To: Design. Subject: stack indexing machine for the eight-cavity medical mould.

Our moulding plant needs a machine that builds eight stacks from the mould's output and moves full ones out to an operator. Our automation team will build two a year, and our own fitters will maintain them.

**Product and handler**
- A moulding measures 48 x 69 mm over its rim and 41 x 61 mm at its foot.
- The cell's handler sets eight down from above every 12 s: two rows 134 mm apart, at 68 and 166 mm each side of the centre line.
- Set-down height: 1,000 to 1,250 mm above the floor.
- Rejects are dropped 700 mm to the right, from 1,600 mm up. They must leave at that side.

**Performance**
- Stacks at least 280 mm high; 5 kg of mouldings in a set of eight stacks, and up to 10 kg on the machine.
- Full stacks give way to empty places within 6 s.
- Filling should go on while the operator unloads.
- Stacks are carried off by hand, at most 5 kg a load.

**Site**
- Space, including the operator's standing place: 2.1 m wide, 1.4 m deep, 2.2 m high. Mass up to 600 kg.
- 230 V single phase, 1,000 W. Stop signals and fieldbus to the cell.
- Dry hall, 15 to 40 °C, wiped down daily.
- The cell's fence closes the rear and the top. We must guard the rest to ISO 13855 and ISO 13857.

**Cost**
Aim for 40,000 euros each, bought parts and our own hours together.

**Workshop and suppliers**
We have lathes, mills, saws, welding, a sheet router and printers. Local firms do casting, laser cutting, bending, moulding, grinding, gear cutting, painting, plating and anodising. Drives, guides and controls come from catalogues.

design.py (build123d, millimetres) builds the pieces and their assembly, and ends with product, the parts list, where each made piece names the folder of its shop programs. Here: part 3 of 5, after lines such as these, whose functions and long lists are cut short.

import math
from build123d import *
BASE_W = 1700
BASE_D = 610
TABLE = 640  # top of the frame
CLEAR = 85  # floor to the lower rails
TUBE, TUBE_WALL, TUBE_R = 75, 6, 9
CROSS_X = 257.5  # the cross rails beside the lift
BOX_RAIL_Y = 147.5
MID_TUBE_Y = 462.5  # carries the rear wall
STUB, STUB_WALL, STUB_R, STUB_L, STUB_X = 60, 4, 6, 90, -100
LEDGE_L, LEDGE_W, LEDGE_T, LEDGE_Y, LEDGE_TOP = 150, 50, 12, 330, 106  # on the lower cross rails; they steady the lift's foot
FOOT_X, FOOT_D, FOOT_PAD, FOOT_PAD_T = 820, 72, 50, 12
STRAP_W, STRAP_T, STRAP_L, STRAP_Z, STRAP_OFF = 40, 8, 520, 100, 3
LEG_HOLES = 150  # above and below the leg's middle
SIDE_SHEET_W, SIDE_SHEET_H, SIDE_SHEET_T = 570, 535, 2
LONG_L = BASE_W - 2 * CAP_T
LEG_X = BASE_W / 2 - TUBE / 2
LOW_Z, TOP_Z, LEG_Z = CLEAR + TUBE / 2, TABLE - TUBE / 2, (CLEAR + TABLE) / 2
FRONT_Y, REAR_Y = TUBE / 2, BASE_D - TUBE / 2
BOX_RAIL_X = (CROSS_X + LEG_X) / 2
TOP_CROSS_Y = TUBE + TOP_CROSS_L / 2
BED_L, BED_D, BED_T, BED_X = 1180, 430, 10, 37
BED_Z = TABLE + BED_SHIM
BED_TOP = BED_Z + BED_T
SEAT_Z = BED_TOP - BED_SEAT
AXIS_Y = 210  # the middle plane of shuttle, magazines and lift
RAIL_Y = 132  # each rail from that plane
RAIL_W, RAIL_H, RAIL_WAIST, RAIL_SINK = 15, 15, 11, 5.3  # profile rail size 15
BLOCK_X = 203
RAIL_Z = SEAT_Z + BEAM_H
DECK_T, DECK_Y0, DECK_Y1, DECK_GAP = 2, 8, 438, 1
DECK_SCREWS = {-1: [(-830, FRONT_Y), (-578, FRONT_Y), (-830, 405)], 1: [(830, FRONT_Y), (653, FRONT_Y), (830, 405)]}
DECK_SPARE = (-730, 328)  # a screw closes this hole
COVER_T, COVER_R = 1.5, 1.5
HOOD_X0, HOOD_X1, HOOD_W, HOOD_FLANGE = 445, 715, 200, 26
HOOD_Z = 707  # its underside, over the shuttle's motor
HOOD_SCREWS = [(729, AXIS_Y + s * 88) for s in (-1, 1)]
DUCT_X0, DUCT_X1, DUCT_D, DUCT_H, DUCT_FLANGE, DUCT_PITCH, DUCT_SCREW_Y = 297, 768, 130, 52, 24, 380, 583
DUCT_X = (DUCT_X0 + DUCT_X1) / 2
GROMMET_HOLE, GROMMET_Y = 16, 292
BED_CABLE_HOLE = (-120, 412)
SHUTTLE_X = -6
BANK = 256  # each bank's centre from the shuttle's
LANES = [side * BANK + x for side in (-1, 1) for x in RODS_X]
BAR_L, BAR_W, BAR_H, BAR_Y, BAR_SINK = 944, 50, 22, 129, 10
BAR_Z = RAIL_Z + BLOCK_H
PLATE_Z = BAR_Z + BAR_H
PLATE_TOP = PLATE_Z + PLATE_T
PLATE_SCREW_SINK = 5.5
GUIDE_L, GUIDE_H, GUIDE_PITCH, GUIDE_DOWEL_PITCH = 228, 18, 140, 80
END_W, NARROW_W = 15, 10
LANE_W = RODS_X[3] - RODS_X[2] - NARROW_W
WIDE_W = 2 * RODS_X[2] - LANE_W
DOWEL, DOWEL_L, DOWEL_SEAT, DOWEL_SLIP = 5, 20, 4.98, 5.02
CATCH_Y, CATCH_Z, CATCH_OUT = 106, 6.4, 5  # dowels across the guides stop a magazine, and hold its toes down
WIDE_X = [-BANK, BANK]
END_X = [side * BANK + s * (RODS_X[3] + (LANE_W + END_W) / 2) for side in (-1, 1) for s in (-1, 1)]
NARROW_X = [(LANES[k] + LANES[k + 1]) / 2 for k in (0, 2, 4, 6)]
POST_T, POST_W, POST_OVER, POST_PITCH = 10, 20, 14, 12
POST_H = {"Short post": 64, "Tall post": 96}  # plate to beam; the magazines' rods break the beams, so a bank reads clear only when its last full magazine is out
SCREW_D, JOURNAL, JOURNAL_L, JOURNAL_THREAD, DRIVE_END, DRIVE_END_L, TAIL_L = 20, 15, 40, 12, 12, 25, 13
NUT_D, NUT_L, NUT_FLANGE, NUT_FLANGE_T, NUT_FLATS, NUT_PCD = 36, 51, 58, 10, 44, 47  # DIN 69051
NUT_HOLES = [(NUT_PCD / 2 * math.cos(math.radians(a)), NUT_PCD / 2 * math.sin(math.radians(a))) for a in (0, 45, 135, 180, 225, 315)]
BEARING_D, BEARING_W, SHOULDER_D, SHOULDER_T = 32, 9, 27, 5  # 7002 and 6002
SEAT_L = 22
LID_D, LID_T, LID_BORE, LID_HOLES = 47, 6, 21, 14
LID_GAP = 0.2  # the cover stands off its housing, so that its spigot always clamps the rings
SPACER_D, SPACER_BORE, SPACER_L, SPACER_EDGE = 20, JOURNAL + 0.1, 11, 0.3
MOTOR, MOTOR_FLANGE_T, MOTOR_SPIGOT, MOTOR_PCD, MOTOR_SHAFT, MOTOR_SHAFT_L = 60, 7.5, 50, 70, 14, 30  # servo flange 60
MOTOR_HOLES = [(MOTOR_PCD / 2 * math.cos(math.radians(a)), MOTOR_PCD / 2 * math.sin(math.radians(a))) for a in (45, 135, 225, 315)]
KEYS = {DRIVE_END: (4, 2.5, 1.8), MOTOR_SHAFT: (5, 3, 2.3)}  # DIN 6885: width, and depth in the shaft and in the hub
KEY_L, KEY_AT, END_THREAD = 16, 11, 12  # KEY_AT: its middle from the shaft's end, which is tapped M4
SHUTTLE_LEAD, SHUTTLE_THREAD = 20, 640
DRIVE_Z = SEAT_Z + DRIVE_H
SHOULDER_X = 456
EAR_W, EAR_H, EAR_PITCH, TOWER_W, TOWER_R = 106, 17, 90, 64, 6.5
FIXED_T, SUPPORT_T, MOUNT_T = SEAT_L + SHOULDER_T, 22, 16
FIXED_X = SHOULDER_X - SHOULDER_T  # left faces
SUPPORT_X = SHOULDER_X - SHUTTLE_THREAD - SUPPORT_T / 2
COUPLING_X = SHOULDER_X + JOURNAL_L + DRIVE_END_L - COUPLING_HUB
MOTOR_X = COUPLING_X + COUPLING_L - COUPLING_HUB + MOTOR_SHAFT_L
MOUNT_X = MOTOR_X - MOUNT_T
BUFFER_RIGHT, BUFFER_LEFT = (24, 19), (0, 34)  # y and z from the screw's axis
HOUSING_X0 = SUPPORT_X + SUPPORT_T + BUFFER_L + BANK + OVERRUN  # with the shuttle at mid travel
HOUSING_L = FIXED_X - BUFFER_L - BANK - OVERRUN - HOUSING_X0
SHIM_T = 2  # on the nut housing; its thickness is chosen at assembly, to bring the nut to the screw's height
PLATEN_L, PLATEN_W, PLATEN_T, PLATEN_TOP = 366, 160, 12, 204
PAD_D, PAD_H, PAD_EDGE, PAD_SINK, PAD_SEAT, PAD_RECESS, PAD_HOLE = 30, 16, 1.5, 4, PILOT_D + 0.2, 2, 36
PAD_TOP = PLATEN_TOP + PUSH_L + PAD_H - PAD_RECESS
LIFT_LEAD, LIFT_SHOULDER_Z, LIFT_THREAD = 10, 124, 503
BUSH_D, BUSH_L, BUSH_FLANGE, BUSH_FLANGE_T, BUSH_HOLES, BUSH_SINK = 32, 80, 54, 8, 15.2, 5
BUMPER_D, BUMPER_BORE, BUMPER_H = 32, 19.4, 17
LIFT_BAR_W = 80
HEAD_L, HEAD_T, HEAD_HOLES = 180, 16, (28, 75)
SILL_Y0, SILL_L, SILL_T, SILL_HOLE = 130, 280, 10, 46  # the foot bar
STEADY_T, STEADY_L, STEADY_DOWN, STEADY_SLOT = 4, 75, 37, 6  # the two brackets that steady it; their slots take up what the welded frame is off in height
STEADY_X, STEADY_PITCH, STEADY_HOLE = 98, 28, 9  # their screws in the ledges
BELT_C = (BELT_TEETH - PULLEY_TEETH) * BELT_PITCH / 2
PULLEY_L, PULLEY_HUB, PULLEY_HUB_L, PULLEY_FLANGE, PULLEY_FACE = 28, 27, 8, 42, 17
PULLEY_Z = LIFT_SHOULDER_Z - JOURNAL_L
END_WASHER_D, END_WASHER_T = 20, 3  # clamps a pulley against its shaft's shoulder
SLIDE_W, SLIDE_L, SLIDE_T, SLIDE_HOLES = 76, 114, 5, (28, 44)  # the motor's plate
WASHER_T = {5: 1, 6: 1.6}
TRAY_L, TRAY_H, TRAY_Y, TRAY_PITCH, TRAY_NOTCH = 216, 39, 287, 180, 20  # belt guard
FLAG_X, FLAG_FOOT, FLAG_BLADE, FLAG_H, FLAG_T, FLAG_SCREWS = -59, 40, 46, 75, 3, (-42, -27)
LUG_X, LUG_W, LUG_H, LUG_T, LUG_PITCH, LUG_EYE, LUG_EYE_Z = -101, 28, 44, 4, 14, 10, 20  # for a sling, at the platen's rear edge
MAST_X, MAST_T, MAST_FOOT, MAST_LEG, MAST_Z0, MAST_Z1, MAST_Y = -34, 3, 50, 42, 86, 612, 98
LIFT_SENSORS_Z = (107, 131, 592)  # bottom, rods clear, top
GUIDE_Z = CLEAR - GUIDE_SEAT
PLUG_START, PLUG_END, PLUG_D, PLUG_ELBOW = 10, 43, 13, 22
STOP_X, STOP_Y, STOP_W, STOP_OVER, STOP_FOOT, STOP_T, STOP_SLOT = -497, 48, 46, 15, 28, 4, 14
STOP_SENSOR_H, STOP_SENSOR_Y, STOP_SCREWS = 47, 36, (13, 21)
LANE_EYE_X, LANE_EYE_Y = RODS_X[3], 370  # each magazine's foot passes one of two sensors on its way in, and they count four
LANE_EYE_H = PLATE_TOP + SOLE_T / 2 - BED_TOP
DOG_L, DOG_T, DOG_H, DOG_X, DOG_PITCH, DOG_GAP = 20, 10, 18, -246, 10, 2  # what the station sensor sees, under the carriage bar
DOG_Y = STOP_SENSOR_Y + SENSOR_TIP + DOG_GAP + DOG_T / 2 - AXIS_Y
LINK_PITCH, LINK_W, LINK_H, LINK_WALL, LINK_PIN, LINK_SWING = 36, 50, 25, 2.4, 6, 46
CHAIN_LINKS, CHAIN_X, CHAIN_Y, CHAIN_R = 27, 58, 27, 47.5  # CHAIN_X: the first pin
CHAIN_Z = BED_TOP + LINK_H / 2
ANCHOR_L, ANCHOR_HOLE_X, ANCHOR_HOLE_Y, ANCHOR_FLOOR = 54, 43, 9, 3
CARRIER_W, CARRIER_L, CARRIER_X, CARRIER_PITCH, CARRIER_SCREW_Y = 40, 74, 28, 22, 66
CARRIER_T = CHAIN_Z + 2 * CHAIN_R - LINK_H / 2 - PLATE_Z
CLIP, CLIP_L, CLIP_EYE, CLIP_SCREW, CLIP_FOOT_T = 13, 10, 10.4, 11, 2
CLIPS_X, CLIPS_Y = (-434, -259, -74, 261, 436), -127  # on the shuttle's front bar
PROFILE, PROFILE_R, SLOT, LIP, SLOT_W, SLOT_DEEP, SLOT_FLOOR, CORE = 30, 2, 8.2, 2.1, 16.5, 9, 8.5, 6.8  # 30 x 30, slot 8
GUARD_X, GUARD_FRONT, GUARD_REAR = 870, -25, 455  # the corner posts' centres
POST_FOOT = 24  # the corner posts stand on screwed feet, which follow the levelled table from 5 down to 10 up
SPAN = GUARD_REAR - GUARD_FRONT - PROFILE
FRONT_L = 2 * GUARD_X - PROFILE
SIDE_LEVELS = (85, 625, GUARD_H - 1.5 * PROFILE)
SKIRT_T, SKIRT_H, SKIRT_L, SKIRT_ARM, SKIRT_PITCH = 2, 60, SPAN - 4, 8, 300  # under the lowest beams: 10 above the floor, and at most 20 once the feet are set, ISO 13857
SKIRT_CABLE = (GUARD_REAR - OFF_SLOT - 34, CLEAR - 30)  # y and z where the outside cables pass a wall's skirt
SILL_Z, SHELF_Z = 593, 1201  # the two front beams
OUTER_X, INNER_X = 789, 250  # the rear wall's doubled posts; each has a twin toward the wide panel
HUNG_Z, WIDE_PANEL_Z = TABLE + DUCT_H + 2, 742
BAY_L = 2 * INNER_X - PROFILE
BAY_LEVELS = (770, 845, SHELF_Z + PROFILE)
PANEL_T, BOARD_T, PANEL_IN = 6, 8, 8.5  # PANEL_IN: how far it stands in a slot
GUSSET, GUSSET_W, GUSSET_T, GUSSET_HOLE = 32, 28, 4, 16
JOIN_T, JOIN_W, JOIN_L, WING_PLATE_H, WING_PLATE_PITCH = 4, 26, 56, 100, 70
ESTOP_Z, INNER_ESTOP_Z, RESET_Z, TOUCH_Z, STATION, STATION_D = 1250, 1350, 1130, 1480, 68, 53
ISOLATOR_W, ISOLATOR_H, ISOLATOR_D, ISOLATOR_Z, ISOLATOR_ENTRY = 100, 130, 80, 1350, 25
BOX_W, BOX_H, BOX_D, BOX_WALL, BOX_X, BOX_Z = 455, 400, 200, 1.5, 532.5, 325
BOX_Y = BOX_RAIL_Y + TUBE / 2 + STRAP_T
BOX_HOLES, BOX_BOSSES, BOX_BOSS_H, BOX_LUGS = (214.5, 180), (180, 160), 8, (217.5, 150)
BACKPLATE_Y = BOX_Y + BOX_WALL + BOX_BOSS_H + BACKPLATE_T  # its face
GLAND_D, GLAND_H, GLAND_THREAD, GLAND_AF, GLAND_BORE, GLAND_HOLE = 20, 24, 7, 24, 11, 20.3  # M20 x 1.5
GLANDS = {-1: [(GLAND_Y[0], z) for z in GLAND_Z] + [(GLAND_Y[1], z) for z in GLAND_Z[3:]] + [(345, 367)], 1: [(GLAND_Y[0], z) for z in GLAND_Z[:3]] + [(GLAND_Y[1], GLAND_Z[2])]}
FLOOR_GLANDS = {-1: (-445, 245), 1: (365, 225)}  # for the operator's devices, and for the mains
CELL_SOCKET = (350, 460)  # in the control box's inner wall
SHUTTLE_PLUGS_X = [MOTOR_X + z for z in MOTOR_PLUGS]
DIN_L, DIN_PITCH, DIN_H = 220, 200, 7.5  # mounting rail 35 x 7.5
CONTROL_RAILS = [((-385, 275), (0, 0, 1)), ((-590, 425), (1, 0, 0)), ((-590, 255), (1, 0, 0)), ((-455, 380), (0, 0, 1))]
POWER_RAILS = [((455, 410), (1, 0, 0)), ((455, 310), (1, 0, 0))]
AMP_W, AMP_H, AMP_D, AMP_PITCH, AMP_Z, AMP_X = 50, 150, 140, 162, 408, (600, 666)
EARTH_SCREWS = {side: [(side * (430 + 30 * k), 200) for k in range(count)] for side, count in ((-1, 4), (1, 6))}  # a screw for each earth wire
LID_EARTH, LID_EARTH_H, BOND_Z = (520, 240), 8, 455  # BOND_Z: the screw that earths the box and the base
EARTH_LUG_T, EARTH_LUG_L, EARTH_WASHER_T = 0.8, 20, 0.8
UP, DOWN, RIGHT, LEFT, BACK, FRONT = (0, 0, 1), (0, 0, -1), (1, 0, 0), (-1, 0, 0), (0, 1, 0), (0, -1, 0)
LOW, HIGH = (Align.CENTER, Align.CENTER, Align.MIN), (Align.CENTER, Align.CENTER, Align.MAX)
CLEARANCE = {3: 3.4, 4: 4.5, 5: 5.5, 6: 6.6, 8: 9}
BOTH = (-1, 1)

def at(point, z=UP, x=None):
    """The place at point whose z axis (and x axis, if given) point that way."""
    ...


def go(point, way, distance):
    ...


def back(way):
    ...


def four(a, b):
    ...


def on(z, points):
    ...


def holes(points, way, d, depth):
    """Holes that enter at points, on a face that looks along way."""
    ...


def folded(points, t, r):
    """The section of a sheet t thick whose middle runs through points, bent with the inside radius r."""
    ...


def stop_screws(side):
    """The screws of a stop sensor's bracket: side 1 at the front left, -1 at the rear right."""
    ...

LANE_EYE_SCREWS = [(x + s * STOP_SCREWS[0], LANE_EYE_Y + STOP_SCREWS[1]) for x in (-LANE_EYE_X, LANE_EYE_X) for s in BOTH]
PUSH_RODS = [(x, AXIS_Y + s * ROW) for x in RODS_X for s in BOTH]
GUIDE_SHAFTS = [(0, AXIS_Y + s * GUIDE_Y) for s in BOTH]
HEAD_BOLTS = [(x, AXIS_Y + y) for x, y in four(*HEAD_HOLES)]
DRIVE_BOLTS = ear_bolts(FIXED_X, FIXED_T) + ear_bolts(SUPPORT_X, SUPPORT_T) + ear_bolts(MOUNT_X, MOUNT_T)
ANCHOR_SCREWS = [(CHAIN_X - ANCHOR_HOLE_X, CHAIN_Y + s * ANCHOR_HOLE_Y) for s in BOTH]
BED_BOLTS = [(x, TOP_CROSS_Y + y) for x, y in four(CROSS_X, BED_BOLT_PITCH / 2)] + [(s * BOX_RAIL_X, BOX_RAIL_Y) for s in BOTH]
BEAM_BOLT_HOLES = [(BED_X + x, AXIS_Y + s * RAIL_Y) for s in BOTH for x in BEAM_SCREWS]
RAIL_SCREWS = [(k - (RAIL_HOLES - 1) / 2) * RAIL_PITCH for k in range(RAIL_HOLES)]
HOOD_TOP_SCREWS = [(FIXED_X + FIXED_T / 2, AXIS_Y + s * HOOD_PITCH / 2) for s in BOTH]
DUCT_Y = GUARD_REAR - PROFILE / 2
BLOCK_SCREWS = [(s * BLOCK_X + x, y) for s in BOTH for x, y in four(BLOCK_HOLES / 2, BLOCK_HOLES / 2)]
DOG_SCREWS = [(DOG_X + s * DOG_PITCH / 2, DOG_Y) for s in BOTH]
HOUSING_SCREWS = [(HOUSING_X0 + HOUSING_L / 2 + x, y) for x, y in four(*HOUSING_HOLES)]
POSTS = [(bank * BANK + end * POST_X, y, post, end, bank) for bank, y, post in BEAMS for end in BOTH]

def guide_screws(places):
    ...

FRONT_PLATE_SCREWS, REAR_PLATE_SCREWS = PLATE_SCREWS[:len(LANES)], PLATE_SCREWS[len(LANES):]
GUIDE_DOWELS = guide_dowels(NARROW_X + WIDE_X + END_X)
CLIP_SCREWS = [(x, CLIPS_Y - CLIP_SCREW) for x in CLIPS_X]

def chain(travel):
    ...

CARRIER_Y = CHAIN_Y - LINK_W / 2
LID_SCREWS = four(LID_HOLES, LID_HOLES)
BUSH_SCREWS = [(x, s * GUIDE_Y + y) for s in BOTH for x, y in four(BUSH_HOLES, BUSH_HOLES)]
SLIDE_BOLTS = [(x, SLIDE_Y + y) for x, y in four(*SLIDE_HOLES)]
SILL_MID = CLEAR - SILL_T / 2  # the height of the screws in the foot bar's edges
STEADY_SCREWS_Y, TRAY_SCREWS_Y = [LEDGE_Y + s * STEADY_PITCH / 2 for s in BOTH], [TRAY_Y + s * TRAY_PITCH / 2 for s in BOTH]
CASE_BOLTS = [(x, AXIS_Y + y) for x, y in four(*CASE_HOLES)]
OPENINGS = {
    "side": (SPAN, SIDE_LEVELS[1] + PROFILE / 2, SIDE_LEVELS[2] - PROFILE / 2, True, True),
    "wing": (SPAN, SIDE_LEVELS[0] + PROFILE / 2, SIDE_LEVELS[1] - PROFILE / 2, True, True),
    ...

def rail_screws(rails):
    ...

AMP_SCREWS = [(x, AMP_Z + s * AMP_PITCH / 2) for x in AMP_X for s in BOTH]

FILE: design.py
def make_enclosure(side):
    """Its back lies on y = 0, and it is open toward the rear; side is -1 for the left one."""
    t = BOX_WALL
    with BuildPart() as part:
        with BuildSketch(Plane.XZ):
            RectangleRounded(BOX_W, BOX_H, 3)
        extrude(amount=-BOX_D)
        with BuildSketch(Plane.XZ.offset(-t)):
            RectangleRounded(BOX_W - 2 * t, BOX_H - 2 * t, 3 - t)
        extrude(amount=-BOX_D, mode=Mode.SUBTRACT)
        with Locations(*[at((x, t, z), BACK) for x, z in four(*BOX_BOSSES)]):
            Cylinder(6, BOX_BOSS_H, align=LOW)
        with Locations(*[at((x, BOX_D, z), BACK) for x, z in four(*BOX_LUGS)]):
            Box(BOX_W - 2 * BOX_LUGS[0] - 2, 18, 10, align=HIGH)
        holes([(x, t + BOX_BOSS_H, z) for x, z in four(*BOX_BOSSES)], BACK, 6, BOX_BOSS_H)
        holes([(x, BOX_D, z) for x, z in four(*BOX_LUGS)], BACK, 5, 10)
        holes([(x, 0, z) for x, z in four(*BOX_HOLES)], FRONT, CLEARANCE[6], t)
        holes([(side * BOX_HOLES[0], 0, BOND_Z - BOX_Z)], FRONT, CLEARANCE[5], t)
        holes([(-side * BOX_W / 2, y - BOX_Y, z - BOX_Z) for y, z in GLANDS[side] + [CELL_SOCKET] * (side < 0)], (-side, 0, 0), GLAND_HOLE, t)
        holes([(FLOOR_GLANDS[side][0] - side * BOX_X, FLOOR_GLANDS[side][1] - BOX_Y, -BOX_H / 2)], DOWN, GLAND_HOLE, t)
        if side > 0:
            holes([(x - BOX_X, GROMMET_Y - BOX_Y, BOX_H / 2) for x in SHUTTLE_PLUGS_X], UP, GLAND_HOLE, t)
    return part.part


LID_STUDS = {side: (side * (LID_EARTH[0] - BOX_X), -LID_EARTH_H, LID_EARTH[1] - BOX_Z) for side in BOTH}


def make_enclosure_lid(side):
    t = BOX_WALL
    with BuildPart() as part:
        with BuildSketch(Plane.XZ.offset(-t)):
            RectangleRounded(BOX_W + 4, BOX_H + 4, 5)
        extrude(amount=10 + t)
        with BuildSketch(Plane.XZ):
            RectangleRounded(BOX_W + 1, BOX_H + 1, 3.5)
        extrude(amount=10, mode=Mode.SUBTRACT)
        holes([(x, t, z) for x, z in four(*BOX_LUGS)], BACK, CLEARANCE[5], t)
        with Locations(at(LID_STUDS[side], FRONT)):  # the earth stud, left bare
            Cylinder(5, LID_EARTH_H, align=HIGH)
        holes([LID_STUDS[side]], FRONT, 5, LID_EARTH_H)
    return part.part


def make_gland():
    with BuildPart() as part:
        Cylinder(GLAND_D / 2, GLAND_THREAD, align=HIGH)
        Cylinder(GLAND_AF / 2 - 1.5, GLAND_H, align=LOW)
        fillet(part.edges().filter_by(GeomType.CIRCLE).sort_by(Axis.Z)[-1], 4)
        for z, h in ((0, 5.8), (8, 8)):
            with BuildSketch(Plane.XY.offset(z)):
                RegularPolygon(GLAND_AF / 2, 6, major_radius=False)
            extrude(amount=h)
        holes([(0, 0, GLAND_H)], UP, GLAND_BORE, GLAND_H + GLAND_THREAD)
    return part.part


def make_earth_lug():
    """A ring terminal on z = 0, with its barrel along +x."""
    with BuildPart() as part:
        with BuildSketch():
            Circle(5)
            Rectangle(EARTH_LUG_L, 4, align=(Align.MIN, Align.CENTER))
            Circle(2.65, mode=Mode.SUBTRACT)
        extrude(amount=EARTH_LUG_T)
        with Locations(at((EARTH_LUG_L, 0, 2.5), RIGHT)):
            Cylinder(2.4, 10, align=HIGH)
    return part.part


def make_din_rail():
    with BuildPart() as part:
        with BuildSketch(Plane.YZ):
            add(folded([(-17.5, DIN_H - 0.5), (-13, DIN_H - 0.5), (-13, 0.5), (13, 0.5), (13, DIN_H - 0.5), (17.5, DIN_H - 0.5)], 1, 0.5))
        extrude(amount=DIN_L / 2, both=True)
        holes([(s * DIN_PITCH / 2, 0, 1) for s in BOTH], UP, CLEARANCE[5], 1)
    return part.part


# Modules on the rails: width, height, depth, terminals a row, and each copy's rail and place along it.
MODULES = {
    "Terminal row": (196, 46, 48, 30, [(rail, -8) for rail in (CONTROL_RAILS[0], CONTROL_RAILS[3], POWER_RAILS[1])]),
    "Controller": (120, 100, 75, 14, [(CONTROL_RAILS[1], -32)]),
    "Input block": (60, 100, 75, 8, [(CONTROL_RAILS[1], 62)]),
    "Power supply": (50, 124, 112, 5, [(CONTROL_RAILS[2], -70)]),
    "Safety relay": (90, 100, 112, 14, [(CONTROL_RAILS[2], 5)]),
    "Breaker": (36, 84, 70, 2, [(POWER_RAILS[0], -78)]),
    "Contactor": (45, 78, 85, 4, [(POWER_RAILS[0], -30), (POWER_RAILS[0], 20)]),
    "Brake relay": (16, 78, 66, 2, [(POWER_RAILS[0], 62), (POWER_RAILS[0], 82)]),
}


def make_module(name):
    """It seats on the rail's top at z = 0, and its clip grips both flanges."""
    w, h, d, count = MODULES[name][:4]
    with BuildPart() as part:
        with BuildSketch(Plane.YZ):
            Polygon((-h / 2, -4), (h / 2, -4), (h / 2, d - 12), (h / 2 - 14, d - 12), (h / 2 - 14, d), (14 - h / 2, d), (14 - h / 2, d - 12), (-h / 2, d - 12), align=None)
            Polygon((-16.8, -4), (16.8, -4), (16.8, -1), (17.5, -1), (17.5, 0), (-17.5, 0), (-17.5, -1), (-16.8, -1), align=None, mode=Mode.SUBTRACT)
        extrude(amount=w / 2, both=True)
        holes([((k + 0.5) * w / count - w / 2, s * (h / 2 - 7), d - 12) for k in range(count) for s in BOTH], UP, 4, 4)
    return part.part


def make_servo_drive():
    with BuildPart() as part:
        Box(AMP_W, AMP_PITCH + 12, 4, align=LOW)
        Box(AMP_W, AMP_H, AMP_D, align=LOW)
        with Locations(*[(-AMP_W / 2, 0, z) for z in range(14, 70, 8)]):  # the heat sink's fins
            Box(20, AMP_H, 5, mode=Mode.SUBTRACT)
        with Locations(*[(x, y, AMP_D) for x, y in four(11, 35)]):  # its plugs
            Box(14, 44, 10, align=LOW)
        holes([(0, s * AMP_PITCH / 2, 4) for s in BOTH], UP, CLEARANCE[5], 4)
    return part.part


def make_isolator():
    """The knob stands on z = 0, and its threaded neck enters the switch's case."""
    with BuildPart() as part:
        Box(48, 48, 6, align=LOW)
        Cylinder(17, 16, align=LOW)
        Box(10, 44, 28, align=LOW)
        Cylinder(GLAND_D / 2, 12, align=HIGH)
    return part.part


ISOLATOR_ENTRIES = [(s * ISOLATOR_ENTRY, -ISOLATOR_H / 2, ISOLATOR_D / 2) for s in BOTH]  # for the inlet and for the gland


def make_isolator_case():
    """The switch in its own case, with the knob's seat in front and two entries below."""
    with BuildPart() as part:
        add(eared(ISOLATOR_W, ISOLATOR_H, ISOLATOR_D, 5))
        holes([(0, 0, ISOLATOR_D)], UP, GLAND_D, 13)
        holes(ISOLATOR_ENTRIES, FRONT, GLAND_D, 15)
    return part.part


def make_cell_socket():
    with BuildPart() as part:
        Cylinder(13, 22, align=LOW)
        Cylinder(GLAND_D / 2, GLAND_THREAD, align=HIGH)
        with BuildSketch():
            RegularPolygon(13.5, 6, major_radius=False)
        extrude(amount=4)
        holes([(0, 0, 22)], UP, 21, 12)
        with Locations((0, 0, 10)):
            Cylinder(8.5, 10, align=LOW)  # the insert
            with Locations((10, 0, 0)):  # the key
                Box(2, 2, 12, align=LOW)
    return part.part


def make_inlet():
    with BuildPart() as part:
        Cylinder(17, 30, align=LOW)
        Cylinder(GLAND_D / 2, 14, align=HIGH)
        holes([(0, 0, 30)], UP, 27, 22)
        with Locations((0, 0, 8)):
            with PolarLocations(7, 3):
                Cylinder(1.6, 16, align=LOW)
            with Locations((13, 0, 0)):  # the key
                Box(3, 3, 22, align=LOW)
    return part.part


def eared(w, h, d, r):
    """A case on z = 0 with an ear above and below, for one slot of a profile."""
    with BuildPart() as part:
        with BuildSketch():
            RectangleRounded(w, h, r)
        extrude(amount=d)
        with BuildSketch():
            RectangleRounded(24, h + 40, 3)
        extrude(amount=GUSSET_T)
        holes([(0, s * (h / 2 + 10), GUSSET_T) for s in BOTH], UP, CLEARANCE[6], GUSSET_T)
    return part.part


def make_light_curtain(length):
    with BuildPart() as part:
        add(eared(28, length, 30, 2))
        with Locations((0, 0, 30)):
            Box(12, length - 10, 1, align=HIGH, mode=Mode.SUBTRACT)
    return part.part


def make_touch_panel():
    with BuildPart() as part:
        add(eared(210, 150, 45, 8))
        with Locations((0, 0, 45)):
            Box(156, 90, 1.5, align=HIGH, mode=Mode.SUBTRACT)
    return part.part


def make_button_box():
    return eared(STATION, STATION, STATION_D, 5)


def make_reset_button():
    with BuildPart() as part:
        Cylinder(14.5, 12, align=LOW)
        chamfer(part.edges().filter_by(GeomType.CIRCLE).sort_by(Axis.Z)[-1], 1)
        holes([(0, 0, 12)], UP, 23, 1)
    return part.part


def make_stop_button():
    with BuildPart() as part:
        Cylinder(20, 19, align=HIGH)
        fillet(part.edges().filter_by(GeomType.CIRCLE).sort_by(Axis.Z)[-1], 8)
        Cylinder(14, 39, align=HIGH)
    return part.part


# ================================================================ every copy's place and body, in the order of assembly
PLACES, BODIES, JOINS, ORDER = {}, {"frame": []}, [], []


def copies(piece, places, body="frame"):
    known = PLACES.setdefault(piece, [])
    names = [f"{piece}-{len(known) + k + 1}" for k in range(len(places))]
    known += places
    BODIES.setdefault(body, []).extend(names)
    return names


def put(steps, names, way=UP, travel=60, **how):
    steps.append({"put": names, **(how if "path" in how or "in_place" in how or not steps else {"from": list(way), "travel": travel, **how})})
    return names


def fit(steps, piece, places, way=UP, travel=60, body="frame", **how):
    return put(steps, copies(piece, places, body), way, travel, **how)


def bring(steps, name, inner, way=UP, travel=60, **how):
    first = not steps
    steps.append({"group": name, "steps": inner})
    steps.append({"put": ["@" + name], **({} if first else how if "path" in how else {"from": list(way), "travel": travel})})


def screws(steps, size, points, way, body="frame", reach=2, **how):
    return fit(steps, size, [at(p, way) for p in points], way, int(size.split("x")[-1]) + reach, body, **how)


def washered(steps, size, points, way, washer="Washer", **how):
    m = int(size.split("M")[-1].split("x")[0])
    fit(steps, f"{washer} M{m}", [at(p, way) for p in points], way, 15, **how)
    screws(steps, size, [go(p, way, WASHER_T[m]) for p in points], way, **how)


def join(how, name, *others):
    JOINS.extend([name, other, how] for other in others)


def slot_nuts(steps, points, way, groove):
    """Hammer nuts under points on a profile's face, dropped in and turned."""
    for p in points:
        fit(steps, "Hammer nut", [at(go(p, way, -LIP), way, groove)], way, 12, turn={"at": list(p), "axis": list(way), "angle": 90})


def slot_screws(steps, points, way, t, size="Button screw M6x12", **how):
    screws(steps, size, [go(p, way, t) for p in points], way, **how)


def gusset(steps, corner, a, b, slots=(True, True), bolts=(True, True)):
    """One leg runs along a on the face that looks along b, the other the other way round."""
    legs = [(go(corner, a, GUSSET_HOLE), b, a), (go(corner, b, GUSSET_HOLE), a, b)]
    for (p, way, groove), slot in zip(legs, slots):
        slot_nuts(steps, [p] * slot, way, groove)
    fit(steps, "Gusset", [at(corner, b, a)], go(a, b, 1) if all(bolts) else a, 20)
    for (p, way, _), bolt in zip(legs, bolts):
        if bolt:
            screws(steps, "Cap screw M6x12", [go(p, way, GUSSET_T)], way, reach=GUSSET)


def sensor(steps, piece, point, look, wall, elbow, body="frame", shift=0):
    """A barrel between two nuts, in a wall whose middle lies shift ahead of point. Gives where its lead starts."""
    fit(steps, piece, [at(point, look)], back(look), 40, body)
    fit(steps, "Sensor nut", [at(go(point, look, shift + wall / 2), look)], look, 19 - shift, body)
    fit(steps, "Sensor nut", [at(go(point, look, shift - wall / 2), back(look))], back(look), 17 + shift, body)
    fit(steps, "Sensor plug", [at(point, look, elbow)], back(look), 8, body)
    return go(go(point, look, PLUG_D / 2 - PLUG_END), elbow, PLUG_ELBOW)


def glands(steps, points, way, piece="Gland"):
    fit(steps, piece, [at(p, way) for p in points], way, 10)
    fit(steps, "Gland nut", [at(go(p, way, -BOX_WALL), back(way)) for p in points], path=[list(go((0, 0, 0), way, -25)), [0, BOX_D, 0]])


def earth(steps, points, way, barrel, size="Button screw M5x8"):
    """A serrated washer, a ring lug and a screw at each point. Gives where the wires start."""
    fit(steps, "Serrated lock washer", [at(p, way) for p in points], way, 200)
    fit(steps, "Earth lug", [at(go(p, way, EARTH_WASHER_T), way, barrel) for p in points], way, 200)
    screws(steps, size, [go(p, way, EARTH_WASHER_T + EARTH_LUG_T) for p in points], way, reach=200)
    return [go(go(p, way, EARTH_WASHER_T + 2.5), barrel, EARTH_LUG_L) for p in points]


def fixed_bearings(steps, shoulder, out, body):
    """Two angular contact bearings back to back, and the cover that clamps them; out points to the drive end."""
    for k in range(2):
        place = [at(go(shoulder, out, k * BEARING_W), out)]
        put(steps, copies("Thrust bearing outer ring", place) + copies("Thrust bearing inner ring", place, body), out, 40)
    cover = at(go(shoulder, out, SEAT_L + LID_GAP), out)
    fit(steps, "Bearing cover", [cover], out, 30)
    screws(steps, "Cap screw M3x12", [tuple((cover * Pos(x, y, LID_T)).position) for x, y in LID_SCREWS], out)

def lock(steps, shoulder, out, body):
    fit(steps, "Spacer", [at(go(shoulder, out, 2 * BEARING_W), out)], out, 50, body)
    fit(steps, "Lock nut", [at(go(shoulder, out, 2 * BEARING_W + SPACER_L), out)], out, 40, body)


def floating_bearing(steps, shoulder, out, body):
    place = [at(shoulder, out)]
    put(steps, copies("Floating bearing outer ring", place) + copies("Floating bearing inner ring", place, body), out, 20)
    clip = fit(steps, "Circlip", [at(go(shoulder, out, BEARING_W), out)], out, 10, body)
    return clip[0]


def key(steps, d, end, inward, body):
    """In the keyway of a shaft that ends at end; every keyway looks to the rear."""
    point = go(go(end, inward, KEY_AT), BACK, d / 2 - KEYS[d][1])
    fit(steps, "Screw key" if d == DRIVE_END else "Motor key", [at(point, BACK, inward)], BACK, 6, body)


def pulley(steps, piece, end, bore, body):
    """Keyed on, and drawn up against its shaft's shoulder by a washer and a screw."""
    key(steps, bore, end, UP, body)
    fit(steps, piece, [at((*end[:2], PULLEY_Z), DOWN, BACK)], DOWN, 30, body)
    face = (*end[:2], PULLEY_Z - PULLEY_L)
    fit(steps, "Shaft end washer", [at(face, DOWN)], DOWN, 10, body)
    screws(steps, "Cap screw M4x16", [go(face, DOWN, END_WASHER_T)], DOWN, body)


# ---------------------------------------------------------------- the base, MIG welded and painted as one
def along_y(x, y, z):
    return at((x, y, z), UP, BACK)


low_front, low_rear = fit(ORDER, "Lower long rail", [at((0, FRONT_Y, LOW_Z))]) + copies("Lower long rail", [at((0, REAR_Y, LOW_Z))])
low_cross = fit(ORDER, "Lower cross rail", [along_y(x, BASE_D / 2, LOW_Z) for x in (-LEG_X, -CROSS_X, CROSS_X, LEG_X)], BACK)
put(ORDER, [low_rear], BACK)
for name in low_cross:
    join("weld", name, low_front, low_rear)
low_box = fit(ORDER, "Box rail", [at((s * BOX_RAIL_X, BOX_RAIL_Y, LOW_Z), DOWN) for s in BOTH], UP, 100)
join("weld", low_box[0], *low_cross[:2])
join("weld", low_box[1], *low_cross[2:])
for side, rail in zip(BOTH, low_cross[1:]):
    join("weld", rail, *fit(ORDER, "Ledge", [at((side * (CROSS_X - TUBE / 2), LEDGE_Y, LEDGE_TOP), UP, (side, 0, 0))], UP, 70))
join("weld", *fit(ORDER, "Stub", [along_y(STUB_X, TUBE + STUB_L / 2, CLEAR + STUB / 2)], BACK), low_front)
for k, name in enumerate(fit(ORDER, "Foot pad", [at((s * FOOT_X, y, CLEAR)) for y in (FRONT_Y, REAR_Y) for s in BOTH], DOWN)):
    join("weld", name, (low_front, low_rear)[k // 2])
legs = fit(ORDER, "Leg", [at((x, y, LEG_Z), (x / LEG_X, 0, 0) if x else inward, UP) for y, inward in ((FRONT_Y, BACK), (REAR_Y, FRONT)) for x in (-LEG_X, 0, LEG_X)])
top_front, top_rear = fit(ORDER, "Front top rail", [at((0, FRONT_Y, TOP_Z))]) + fit(ORDER, "Rear top rail", [at((0, REAR_Y, TOP_Z))])
for k, name in enumerate(legs):
    join("weld", name, *((low_front, top_front), (low_rear, top_rear))[k // 3])
top_sides = fit(ORDER, "Left top rail", [along_y(-LEG_X, BASE_D / 2, TOP_Z)], UP, 100) + fit(ORDER, "Right top rail", [along_y(LEG_X, BASE_D / 2, TOP_Z)], UP, 100)
top_mid = fit(ORDER, "Middle top rail", [at((0, MID_TUBE_Y, TOP_Z))], UP, 100)[0]
top_cross = fit(ORDER, "Top cross rail", [along_y(s * CROSS_X, TOP_CROSS_Y, TOP_Z) for s in BOTH], UP, 100)
top_box = fit(ORDER, "Box rail", [at((s * BOX_RAIL_X, BOX_RAIL_Y, TOP_Z)) for s in BOTH], UP, 100)
for k, side in enumerate(BOTH):
    join("weld", top_sides[k], top_front, top_rear, top_mid, top_box[k])
    join("weld", top_cross[k], top_front, top_mid, top_box[k])
    straps = [at((side * BOX_X + s * (BOX_HOLES[0] + STRAP_OFF), BOX_Y - STRAP_T / 2, STRAP_Z), UP, (-s, 0, 0)) for s in BOTH]
    for name in fit(ORDER, "Box strap", straps, BACK):
        join("weld", name, low_box[k], top_box[k])
    for rail, y, z in ((low_front, FRONT_Y, LOW_Z), (low_rear, REAR_Y, LOW_Z), (top_front, FRONT_Y, TOP_Z), (top_rear, REAR_Y, TOP_Z)):
        join("weld", rail, *fit(ORDER, "End cap", [at((side * LONG_L / 2, y, z), (side, 0, 0))], (side, 0, 0)))
FEET = [(s * FOOT_X, y) for s in BOTH for y in (FRONT_Y, REAR_Y)]
for k, p in enumerate(FEET):
    foot = []
    fit(foot, "Levelling foot", [at((*p, 0))])
    fit(foot, "Nut M16", [at((*p, CLEAR - FOOT_PAD_T - 14.8))], UP, 70)
    bring(ORDER, f"foot {k + 1}", foot, DOWN, 60)
mast = []
fit(mast, "Sensor mast", [at((MAST_X, TUBE, MAST_Z0))])
LIFT_LEADS = [sensor(mast, "Proximity sensor", (MAST_X, MAST_Y, z), LEFT, MAST_T, way) for z, way in zip(LIFT_SENSORS_Z, (BACK, BACK, DOWN))]
bring(ORDER, "sensor mast", mast, path=[[0, 10, 0], [0, 0, 600]])
screws(ORDER, "Button screw M5x10", [(0, TUBE + MAST_T, LEG_Z + s * LEG_HOLES) for s in BOTH], BACK)

# ---------------------------------------------------------------- the lift, built on the bench
LIFT_SHOULDER = (0, AXIS_Y, LIFT_SHOULDER_Z)
LIFT_MOTOR_Y = AXIS_Y + BELT_C
lift, case, motor = [], [], []
put(lift, copies("Lift screw", [at(LIFT_SHOULDER, UP, BACK)], "lift screw") + copies("Lift nut", [at((0, AXIS_Y, PLATEN_TOP), DOWN)], "lift"))
fit(lift, "Platen", [at((0, AXIS_Y, PLATEN_TOP))], DOWN, 160, "lift")
screws(lift, "Cap screw M6x20", [(x, AXIS_Y + y, PLATEN_TOP + NUT_FLANGE_T) for x, y in NUT_HOLES], UP, "lift")
fit(lift, "Ball bush", [at(p) for p in on(PLATEN_TOP, GUIDE_SHAFTS)], UP, 90, "lift")
screws(lift, "Cap screw M5x12", [(x, AXIS_Y + y, PLATEN_TOP + BUSH_FLANGE_T - BUSH_SINK) for x, y in BUSH_SCREWS], UP, "lift")
screws(lift, "Set screw M8x25", on(PLATEN_TOP - PLATEN_T + 25, PUSH_RODS), UP, "lift")
fit(lift, "Flag", [at((FLAG_X, AXIS_Y - PLATEN_W / 2, PLATEN_TOP))], FRONT, 20, "lift")
screws(lift, "Button screw M4x10", [(x, AXIS_Y - PLATEN_W / 2 - FLAG_T, PLATEN_TOP - PLATEN_T / 2) for x in FLAG_SCREWS], FRONT, "lift")
fit(lift, "Lifting lug", [at((LUG_X, AXIS_Y + PLATEN_W / 2, PLATEN_TOP - PLATEN_T / 2), BACK, LEFT)], BACK, 20, "lift")
screws(lift, "Button screw M4x12", [(LUG_X + s * LUG_PITCH / 2, AXIS_Y + PLATEN_W / 2 + LUG_T, PLATEN_TOP - PLATEN_T / 2) for s in BOTH], BACK, "lift")
fit(case, "Lift bearing housing", [at((0, AXIS_Y, CLEAR))])
fixed_bearings(case, LIFT_SHOULDER, DOWN, "lift screw")
bring(lift, "lift bearings", case, DOWN, 80)
lock(lift, LIFT_SHOULDER, DOWN, "lift screw")
pulley(lift, "Screw pulley", go(LIFT_SHOULDER, DOWN, JOURNAL_L + DRIVE_END_L), DRIVE_END, "lift screw")
shafts = fit(lift, "Guide shaft", [at(p) for p in on(GUIDE_Z, GUIDE_SHAFTS)], UP, 150)
for z, way in ((CLEAR, DOWN), (BED_Z - HEAD_T - BUMPER_H, UP)):
    for ring, shaft in zip(fit(lift, "Bumper", [at(p) for p in on(z, GUIDE_SHAFTS)], way, 20), shafts):
        join("press", ring, shaft)
fit(lift, "Foot bar", [at((0, 0, CLEAR))], DOWN, 50)
screws(lift, "Cap screw M6x20", on(CLEAR - SILL_T, CASE_BOLTS), DOWN)
screws(lift, "Cap screw M8x25", on(CLEAR - SILL_T, GUIDE_SHAFTS), DOWN)
join("snap", floating_bearing(lift, go(LIFT_SHOULDER, UP, LIFT_THREAD), UP, "lift screw"), "Lift screw-1")
fit(lift, "Head bar", [at((0, AXIS_Y, BED_Z - HEAD_T))], UP, 30)
screws(lift, "Cap screw M8x30", on(BED_Z, GUIDE_SHAFTS), UP)
fit(motor, "Motor plate", [at((0, LIFT_MOTOR_Y, CLEAR))])
LIFT_MOTOR = (0, LIFT_MOTOR_Y, CLEAR + SLIDE_T)
put(motor, copies("Lift motor", [at(LIFT_MOTOR)]) + copies("Lift rotor", [at(LIFT_MOTOR, UP, BACK)], "lift rotor"), UP, 40)
screws(motor, "Cap screw M5x12", [(x, LIFT_MOTOR_Y + y, CLEAR + SLIDE_T + MOTOR_FLANGE_T) for x, y in MOTOR_HOLES], UP)
pulley(motor, "Motor pulley", go(LIFT_MOTOR, DOWN, MOTOR_SHAFT_L), MOTOR_SHAFT, "lift rotor")
bring(lift, "lift motor", motor, UP, 50)
fit(lift, "Belt", [at((0, AXIS_Y, PULLEY_Z - (PULLEY_L + PULLEY_HUB_L) / 2), UP, BACK)], in_place="wound")  # slipped over the pulleys with the motor slid in
washered(lift, "Cap screw M6x16", on(CLEAR + SLIDE_T, SLIDE_BOLTS), UP)
fit(lift, "Belt guard", [at((0, TRAY_Y, CLEAR - TRAY_H))], DOWN, 40)
for side in BOTH:
    screws(lift, "Button screw M4x8", [(side * (LIFT_BAR_W / 2 + COVER_T), y, SILL_MID) for y in TRAY_SCREWS_Y], (side, 0, 0))

# ---------------------------------------------------------------- the bed, lowered onto the base with the lift hanging under it
bed = []
fit(bed, "Bed", [at((0, 0, BED_Z))])
fit(bed, "Rail beam", [at((BED_X, AXIS_Y + s * RAIL_Y, SEAT_Z), UP, (-s, 0, 0)) for s in BOTH])
screws(bed, "Countersunk screw M6x20", on(BED_Z, BEAM_BOLT_HOLES), DOWN)
bring(bed, "lift", lift, DOWN, 40)
screws(bed, "Cap screw M8x25", on(BED_TOP, HEAD_BOLTS), UP)
fit(ORDER, "Bed shim", [at(p) for p in on(TABLE, BED_BOLTS)], UP, 10)
bring(ORDER, "bed", bed, UP, 620)
washered(ORDER, "Cap screw M6x20", on(BED_TOP, BED_BOLTS), UP)
for side in BOTH:
    out = (side, 0, 0)
    fit(ORDER, "Steady bracket", [at((side * LIFT_BAR_W / 2, LEDGE_Y, LEDGE_TOP), UP, out)], path=[[0, 0, 25], [side * 20, 0, 80], [0, 330, 0]])
    washered(ORDER, "Cap screw M5x12", [(side * (LIFT_BAR_W / 2 + STEADY_T), y, SILL_MID) for y in STEADY_SCREWS_Y], out)
    washered(ORDER, "Cap screw M6x16", [(side * STEADY_X, y, LEDGE_TOP + STEADY_T) for y in STEADY_SCREWS_Y], UP, "Large washer", path=[[0, 0, 100], [0, 330, 0]])
fit(ORDER, "Push rod", [at(p) for p in on(PLATEN_TOP, PUSH_RODS)], UP, 480, "lift")
PADS = fit(ORDER, "Pad", [at(p) for p in on(PAD_TOP - PAD_H, PUSH_RODS)], UP, 20, "lift")
screws(ORDER, "Button screw M6x20", on(PAD_TOP - PAD_SINK, PUSH_RODS), UP, "lift")

# ---------------------------------------------------------------- electrical boxes, wired on the bench
DIN_Y, EARTH_LUGS = BACKPLATE_Y + DIN_H, {}
for side, kind, rails in ((-1, "Control", CONTROL_RAILS), (1, "Drive", POWER_RAILS)):
    box, lid, x0, inward = [], [], side * BOX_X, (-side, 0, 0)
    fit(box, f"{kind} box", [at((x0, BOX_Y, BOX_Z))])
    glands(box, [(x0 - side * BOX_W / 2, y, z) for y, z in GLANDS[side]], inward)
    if side < 0:
        glands(box, [(x0 + BOX_W / 2, *CELL_SOCKET)], inward, "Cell socket")
    fit(box, f"{kind} mounting plate", [at((x0, BACKPLATE_Y, BOX_Z), FRONT)], BACK, 200)
    screws(box, "Button screw M6x12", [(x0 + x, BACKPLATE_Y, BOX_Z + z) for x, z in four(*BOX_BOSSES)], BACK)
    for rail in rails:
        (x, z), way = rail
        name = fit(box, "Mounting rail", [at((x, BACKPLATE_Y, z), BACK, way)], BACK, 200)[0]
        screws(box, "Button screw M5x6", [(u, BACKPLATE_Y + 1, v) for u, v in rail_screws([rail])], BACK)
        for piece, (*_, places) in MODULES.items():
            if row := [at(go((x, DIN_Y, z), way, offset), BACK, way) for own, offset in places if own == rail]:
                join("snap", name, *fit(box, piece, row, BACK, 200))
    fit(lid, f"{kind} box lid", [at((x0, BOX_Y + BOX_D, BOX_Z))])
    EARTH_LUGS[side] = earth(box, [(x, BACKPLATE_Y, z) for x, z in EARTH_SCREWS[side]], BACK, UP) + earth(lid, [(side * LID_EARTH[0], BOX_Y + BOX_D - LID_EARTH_H, LID_EARTH[1])], FRONT, UP)
    if side > 0:
        fit(box, "Servo drive", [at((x, BACKPLATE_Y, AMP_Z), BACK) for x in AMP_X], BACK, 200)
        screws(box, "Button screw M5x10", [(x, BACKPLATE_Y + 4, z) for x, z in AMP_SCREWS], BACK)
    bring(ORDER, f"{kind.lower()} box", box, path=[[0, 20, 0], [0, 0, 37], [0, 440, 0]])
    screws(ORDER, "Button screw M6x8", [(x0 + x, BOX_Y + BOX_WALL, BOX_Z + z) for x, z in four(*BOX_HOLES)], BACK, reach=BOX_D)  # with a key 300 long
    EARTH_LUGS[side] += earth(ORDER, [(x0 + side * BOX_HOLES[0], BOX_Y + BOX_WALL, BOND_Z)], BACK, DOWN, "Button screw M5x10")
    glands(ORDER, [(*FLOOR_GLANDS[side], BOX_Z - BOX_H / 2)], DOWN)
    if side > 0:
        glands(ORDER, [(x, GROMMET_Y, BOX_Z + BOX_H / 2) for x in SHUTTLE_PLUGS_X], UP)
    bring(ORDER, f"{kind.lower()} box lid", lid, BACK, 60)
    screws(ORDER, "Button screw M5x10", [(x0 + x, BOX_Y + BOX_D + BOX_WALL, BOX_Z + z) for x, z in four(*BOX_LUGS)], BACK)
    fit(ORDER, "Side sheet", [at((side * BASE_W / 2, BASE_D / 2, LEG_Z), (side, 0, 0))], (side, 0, 0))
    screws(ORDER, "Button screw M5x10", [(side * (BASE_W / 2 + SIDE_SHEET_T), y, LEG_Z + s * LEG_HOLES) for y in (FRONT_Y, REAR_Y) for s in BOTH], (side, 0, 0))

# ---------------------------------------------------------------- rails and shuttle drive
for s in BOTH:
    y = AXIS_Y + s * RAIL_Y
    fit(ORDER, "Rail", [at((BED_X, y, RAIL_Z))])
    screws(ORDER, "Cap screw M4x16", [(BED_X + x, y, RAIL_Z + RAIL_H - RAIL_SINK) for x in RAIL_SCREWS], UP)
    for end in BOTH:
        fit(ORDER, "Rail block", [at((SHUTTLE_X + end * BLOCK_X, y, RAIL_Z))], (end, 0, 0), 480, "shuttle")


def on_screw(x, y=0, z=0):
    return x, AXIS_Y + y, DRIVE_Z + z


drive, block, motor = [], [], []
NUT_X = SHUTTLE_X + HOUSING_X0
put(drive, copies("Shuttle screw", [at(on_screw(SHOULDER_X), LEFT)], "shuttle screw") + copies("Shuttle nut", [at(on_screw(NUT_X), RIGHT)], "shuttle"))
fit(drive, "Nut housing", [at(on_screw(NUT_X), RIGHT)], RIGHT, 420, "shuttle")
screws(drive, "Cap screw M6x20", [on_screw(NUT_X - NUT_FLANGE_T, y, z) for y, z in NUT_HOLES], LEFT, "shuttle")
fit(block, "Bearing block", [at(on_screw(FIXED_X), RIGHT)])
fixed_bearings(block, on_screw(SHOULDER_X), RIGHT, "shuttle screw")
fit(block, "Buffer", [at(on_screw(FIXED_X, *BUFFER_RIGHT), LEFT)], LEFT, 15)
bring(drive, "shuttle bearings", block, RIGHT, 100)
lock(drive, on_screw(SHOULDER_X), RIGHT, "shuttle screw")
join("snap", floating_bearing(drive, on_screw(SHOULDER_X - SHUTTLE_THREAD), LEFT, "shuttle screw"), "Shuttle screw-1")
fit(drive, "Support block", [at(on_screw(SUPPORT_X), RIGHT)], LEFT, 30)
fit(drive, "Buffer", [at(on_screw(SUPPORT_X + SUPPORT_T, *BUFFER_LEFT), RIGHT)], RIGHT, 15)
key(drive, DRIVE_END, on_screw(SHOULDER_X + JOURNAL_L + DRIVE_END_L), LEFT, "shuttle screw")
join("clamp", *fit(drive, "Coupling", [at(on_screw(COUPLING_X), RIGHT, FRONT)], RIGHT, 20, "shuttle screw"), "Shuttle screw-1", "Shuttle rotor-1")
fit(motor, "Motor mount", [at(on_screw(MOUNT_X), RIGHT)])
put(motor, copies("Shuttle motor", [at(on_screw(MOTOR_X), RIGHT)]) + copies("Shuttle rotor", [at(on_screw(MOTOR_X), RIGHT)], "shuttle screw"), RIGHT, 40)
screws(motor, "Cap screw M5x16", [on_screw(MOTOR_X + MOTOR_FLANGE_T, y, z) for y, z in MOTOR_HOLES], RIGHT)
key(motor, MOTOR_SHAFT, on_screw(MOTOR_X - MOTOR_SHAFT_L), RIGHT, "shuttle screw")
bring(drive, "shuttle motor", motor, RIGHT, 30)

# ---------------------------------------------------------------- decks and covers
DECK_TOP = TABLE + DECK_T
for piece, nut in (("Left deck", DECK_SPARE), ("Right deck", HOOD_SCREWS[1])):
    sheet = []
    join("weld", *fit(sheet, piece, [at((0, 0, TABLE))]), *fit(sheet, "Weld nut", [at((*nut, TABLE), DOWN)], DOWN, 15))
    bring(ORDER, piece.lower(), sheet)
screws(ORDER, "Button screw M6x12", on(DECK_TOP, DECK_SCREWS[-1] + DECK_SCREWS[1] + [DECK_SPARE]), UP)
join("snap", "Bed-1", *fit(ORDER, "Bed grommet", [at((*BED_CABLE_HOLE, BED_Z))], UP, 20))
join("snap", "Right deck-1", *fit(ORDER, "Grommet", [at((x, GROMMET_Y, TABLE)) for x in SHUTTLE_PLUGS_X], UP, 10))
bring(ORDER, "shuttle drive", drive, UP, 100)
screws(ORDER, "Cap screw M6x25", on(SEAT_Z + EAR_H, DRIVE_BOLTS), UP)
fit(ORDER, "Motor cover", [at((HOOD_X1, AXIS_Y, DECK_TOP))], UP, 80)
screws(ORDER, "Button screw M4x8", on(HOOD_Z + COVER_T, HOOD_TOP_SCREWS), UP)
screws(ORDER, "Button screw M6x12", on(DECK_TOP + COVER_T, HOOD_SCREWS), UP)
fit(ORDER, "Duct cover", [at((s * DUCT_X, DUCT_Y, TABLE)) for s in BOTH])
screws(ORDER, "Button screw M5x10", [(s * DUCT_X + t * DUCT_PITCH / 2, DUCT_SCREW_Y, TABLE + COVER_T) for s in BOTH for t in BOTH], UP)
STOP_LEADS = []
for side, elbow in ((1, DOWN), (-1, LEFT)):
    stop = []
    fit(stop, "Stop bracket", [at((side * STOP_X, AXIS_Y + side * (STOP_Y - AXIS_Y), BED_TOP), UP, (side, 0, 0))])
    point = (side * STOP_X, AXIS_Y + side * (STOP_SENSOR_Y - AXIS_Y), BED_TOP + STOP_SENSOR_H)
    STOP_LEADS.append(sensor(stop, "Proximity sensor", point, (0, side, 0), STOP_T, elbow, shift=STOP_Y - STOP_T / 2 - STOP_SENSOR_Y))
    bring(ORDER, f"stop sensor {len(STOP_LEADS)}", stop)
    screws(ORDER, "Button screw M5x12", on(BED_TOP + STOP_T, stop_screws(side)), UP)


# ---------------------------------------------------------------- shuttle
def on_shuttle(z, points):
    return [(SHUTTLE_X + x, AXIS_Y + y, z) for x, y in points]


for s, name in zip(BOTH, ("front bar", "rear bar")):
    bar = []
    fit(bar, "Carriage bar", [at((SHUTTLE_X, AXIS_Y + s * BAR_Y, BAR_Z), UP, (-s, 0, 0))], body="shuttle")
    fit(bar, "Station dog", [at((SHUTTLE_X - s * DOG_X, AXIS_Y - s * DOG_Y, BAR_Z))], DOWN, 20, "shuttle")
    screws(bar, "Cap screw M4x20", on_shuttle(PLATE_Z - BAR_SINK, [(-s * x, -s * y) for x, y in DOG_SCREWS]), UP, "shuttle")
    bring(ORDER, name, bar)
fit(ORDER, "Nut shim", [at((NUT_X + HOUSING_L / 2, AXIS_Y, PLATE_Z - SHIM_T))], UP, 20, "shuttle")
screws(ORDER, "Cap screw M4x16", on_shuttle(PLATE_Z - BAR_SINK, [(x, y + s * RAIL_Y) for x, y in BLOCK_SCREWS for s in BOTH]), UP, "shuttle")
plate, SHUTTLE_LEADS = [], []
fit(plate, "Shuttle plate", [at((SHUTTLE_X, AXIS_Y, PLATE_Z))], body="shuttle")
join("press", "Shuttle plate-1", *fit(plate, "Dowel", [at(p) for p in on_shuttle(PLATE_TOP - DOWEL_L / 2, GUIDE_DOWELS)], UP, 15, "shuttle"))
for piece, width, places in (("Narrow guide", NARROW_W, NARROW_X), ("Wide guide", WIDE_W, WIDE_X), ("End guide", END_W, END_X)):
    for x in places:
        bar = []
        name = fit(bar, piece, [at((SHUTTLE_X + x, AXIS_Y, PLATE_TOP))], body="shuttle")[0]
        lanes = [s for s in BOTH if x + s * (width + LANE_W) / 2 in LANES]
        for s in lanes if width > DOWEL_L else lanes[:1]:  # in a narrow guide, one dowel serves both lanes
            tip = (SHUTTLE_X + x + s * (width / 2 + CATCH_OUT), AXIS_Y + CATCH_Y, PLATE_TOP + CATCH_Z)
            join("press", name, *fit(bar, "Dowel", [at(tip, (-s, 0, 0))], (s, 0, 0), DOWEL_L, "shuttle"))
        bring(plate, name.lower().replace("-", " "), bar, UP, 30)
screws(plate, "Countersunk screw M5x20", on_shuttle(PLATE_Z, guide_screws(NARROW_X)), DOWN, "shuttle")
screws(plate, "Cap screw M6x30", on_shuttle(PLATE_TOP + GUIDE_H, guide_screws(WIDE_X + END_X)), UP, "shuttle")
for x, y, piece, end, bank in POSTS:
    post, foot = [], (SHUTTLE_X + x, AXIS_Y + y, PLATE_TOP)
    fit(post, piece, [at(foot)], body="shuttle")
    SHUTTLE_LEADS.append((sensor(post, "Beam sensor", go(foot, UP, POST_H[piece]), (-end, 0, 0), POST_T, DOWN, "shuttle"), end if end == bank else 0))
    bring(plate, f"sensor post {len(SHUTTLE_LEADS)}", post, UP, 120)
screws(plate, "Countersunk screw M4x20", on_shuttle(PLATE_Z, [(x, y + s * POST_PITCH / 2) for x, y, *_ in POSTS for s in BOTH]), DOWN, "shuttle")
bring(ORDER, "shuttle plate", plate, UP, 60)
screws(ORDER, "Cap screw M5x20", on_shuttle(PLATE_TOP, FRONT_PLATE_SCREWS), UP, "shuttle")
screws(ORDER, "Cap screw M5x16", on_shuttle(PLATE_TOP - PLATE_SCREW_SINK, REAR_PLATE_SCREWS), UP, "shuttle")
screws(ORDER, "Cap screw M6x16", on_shuttle(PLATE_TOP - 6.5, HOUSING_SCREWS), UP, "shuttle")
fit(ORDER, "Screwed clip", [at(p) for p in on_shuttle(PLATE_Z, [(x, CLIPS_Y) for x in CLIPS_X])], UP, 20, "shuttle")
screws(ORDER, "Button screw M3x8", on_shuttle(PLATE_Z + CLIP_FOOT_T, CLIP_SCREWS), UP, "shuttle")
LANE_LEADS = []
for side in BOTH:
    eye = []
    fit(eye, "Lane bracket", [at((side * LANE_EYE_X, LANE_EYE_Y, BED_TOP), UP, LEFT)])
    LANE_LEADS.append(sensor(eye, "Lane sensor", (side * LANE_EYE_X, LANE_EYE_Y + STOP_T / 2, BED_TOP + LANE_EYE_H), FRONT, STOP_T, DOWN))
    bring(ORDER, f"lane sensor {len(LANE_LEADS)}", eye)
screws(ORDER, "Button screw M5x12", on(BED_TOP + STOP_T, LANE_EYE_SCREWS), UP)

# ---------------------------------------------------------------- cable chain: the links that never reach the bend count as frame or shuttle
STATIONS = (-BANK - SHUTTLE_X, BANK - SHUTTLE_X)  # the right, and the left bank under the opening
PINS, ANGLES = chain(0)
FIRST = next(k for k, a in enumerate(chain(STATIONS[0])[1]) if a > 0.5)
LAST = next(k for k, a in enumerate(chain(STATIONS[1])[1]) if a > 179.5)
LINK_BODIES = ["frame" if k < FIRST else "shuttle" if k >= LAST else f"chain link {k + 1}" for k in range(CHAIN_LINKS)]
LINK_PLACES = [Pos(x, CHAIN_Y, z) * Rot(0, -a, 0) for (x, z), a in zip(PINS, ANGLES + [180])]
fit(ORDER, "Chain fixed end", [at((CHAIN_X - LINK_PITCH, CHAIN_Y, CHAIN_Z))], FRONT)
screws(ORDER, "Button screw M4x10", on(BED_TOP + ANCHOR_FLOOR, ANCHOR_SCREWS), UP)
fit(ORDER, "Chain carrier", [at((SHUTTLE_X + CARRIER_X, CARRIER_Y, PLATE_Z))], UP, 30, "shuttle")
screws(ORDER, "Cap screw M5x20", [(SHUTTLE_X + CARRIER_X + s * CARRIER_PITCH / 2, CARRIER_SCREW_Y, PLATE_Z + CARRIER_T - 5.5) for s in BOTH], UP, "shuttle")
fit(ORDER, "Chain moving end", LINK_PLACES[-1:], UP, 30, "shuttle")
screws(ORDER, "Button screw M4x12", on(PLATE_Z + CARRIER_T + ANCHOR_FLOOR, ANCHOR_SCREWS), UP, "shuttle")
for place, body in zip(LINK_PLACES, LINK_BODIES):
    fit(ORDER, "Chain link", [place], body=body, in_place="opened")  # its side plates spring over the pins of the link before
for k in range(LAST + 1, CHAIN_LINKS):
    join("linked", f"Chain link-{k}", f"Chain link-{k + 1}")  # pins in eyes

# ---------------------------------------------------------------- guard
HALF = PROFILE / 2


def through(steps, points, way, size="Button screw M8x40"):
    """Screws through the profiles whose centres are at points, into the cores of those behind them."""
    screws(steps, size, [go(p, way, HALF - SLOT_DEEP) for p in points], way)


def glaze(steps, piece, opening, x, y, inward, way, travel, t=PANEL_T, stands_on=()):
    place = at(go((x, y, OPENINGS[opening][1]), inward, -SLOT / 2 if t == PANEL_T else -t / 2), inward, (-inward[1], inward[0], 0))
    join("rests", *fit(steps, piece, [place], way, travel), *stands_on)
    return opening, place


def seal(steps, opening, place):
    fit(steps, f"{opening.capitalize()} gasket", [place], in_place="threaded")  # rolled into the slot by hand


def frame(name, side, y0, panels):
    """Two posts on their feet, and three beams round their panels. Gives the posts and the beams."""
    steps, x, y1 = [], side * GUARD_X, y0 + SPAN + PROFILE
    posts = fit(steps, "Corner post", [at((x, y0, POST_FOOT), UP, FRONT)])
    beams = fit(steps, "Side beam", [at((x, y0 + HALF, z), BACK) for z in SIDE_LEVELS], BACK)
    through(steps, [(x, y0, z) for z in SIDE_LEVELS], FRONT)
    under = {"wing": beams[:1], "side": beams[1:2]}
    glazed = [glaze(steps, piece, opening, x, (y0 + y1) / 2, (-side, 0, 0), BACK, 500, stands_on=under[opening]) for piece, opening in panels]
    posts = posts + fit(steps, "Corner post", [at((x, y1, POST_FOOT), UP, BACK)], BACK)
    through(steps, [(x, y1, z) for z in SIDE_LEVELS], BACK)
    for pane in glazed:
        seal(steps, *pane)
    under_beam = SIDE_LEVELS[0] - HALF
    points = [(x, (y0 + y1 + s * SKIRT_PITCH) / 2, under_beam) for s in BOTH]
    slot_nuts(steps, points, DOWN, BACK)
    fit(steps, "Floor skirt", [at((x, (y0 + y1) / 2, under_beam), UP, (side, 0, 0))], DOWN, 20)
    slot_screws(steps, points, DOWN, SKIRT_T, "Button screw M6x10")
    for y, end in ((y0, "front"), (y1, "rear")):
        foot = []
        fit(foot, "Guard foot", [at((x, y, 0))])
        fit(foot, "Nut M8", [at((x, y, POST_FOOT - 6.8))], UP, 30)
        bring(steps, f"{name} {end} foot", foot, DOWN, 25)
    bring(ORDER, name, steps, (side, 0, 0), 100)
    return posts, beams

def plate_on(steps, piece, centre, way, across, points, grooves, **how):
    for p, groove in zip(points, grooves):
        slot_nuts(steps, [p], way, groove)
    fit(steps, piece, [at(centre, way, across)], way, 10, **how)
    slot_screws(steps, points, way, JOIN_T, **how)


WALLS = {-1: frame("left wall", -1, GUARD_FRONT, [("Side panel", "side")]), 1: frame("right wall", 1, GUARD_FRONT, [("Chute panel", "side")])}
for side in BOTH:  # for the outside cables
    join("snap", f"Floor skirt-{1 + (side > 0)}", *fit(ORDER, "Grommet", [at((side * (GUARD_X - HALF), *SKIRT_CABLE), (side, 0, 0))], (side, 0, 0), 10))
fit(ORDER, "Front beam", [at((-FRONT_L / 2, GUARD_FRONT, SILL_Z), RIGHT)], FRONT)
for side in BOTH:
    for s in BOTH:
        gusset(ORDER, (side * FRONT_L / 2, GUARD_FRONT, SILL_Z + s * HALF), (-side, 0, 0), (0, 0, s))

bay = []
fit(bay, "Bay post", [at((-INNER_X, GUARD_REAR, TABLE), UP, LEFT)])
fit(bay, "Bay beam", [at((-BAY_L / 2, GUARD_REAR, z), RIGHT) for z in BAY_LEVELS], RIGHT)
through(bay, [(-INNER_X, GUARD_REAR, z) for z in BAY_LEVELS], LEFT)
for piece, opening in (("Kick board", "kick"), ("Strip board", "strip"), ("Grey board", "grey")):
    glaze(bay, piece, opening, 0, GUARD_REAR, FRONT, RIGHT, 500, BOARD_T)
fit(bay, "Bay post", [at((INNER_X, GUARD_REAR, TABLE), UP, RIGHT)], RIGHT)
through(bay, [(INNER_X, GUARD_REAR, z) for z in BAY_LEVELS], RIGHT)
join("rests", "Grey board-1", "Bay beam-2")
bring(ORDER, "centre bay", bay)
fit(ORDER, "Wall post", [at((s * x, GUARD_REAR, TABLE)) for s in BOTH for x in (INNER_X + PROFILE, OUTER_X)], UP, 80)
fit(ORDER, "Hung post", [at((s * (OUTER_X - PROFILE), GUARD_REAR, HUNG_Z)) for s in BOTH], FRONT)
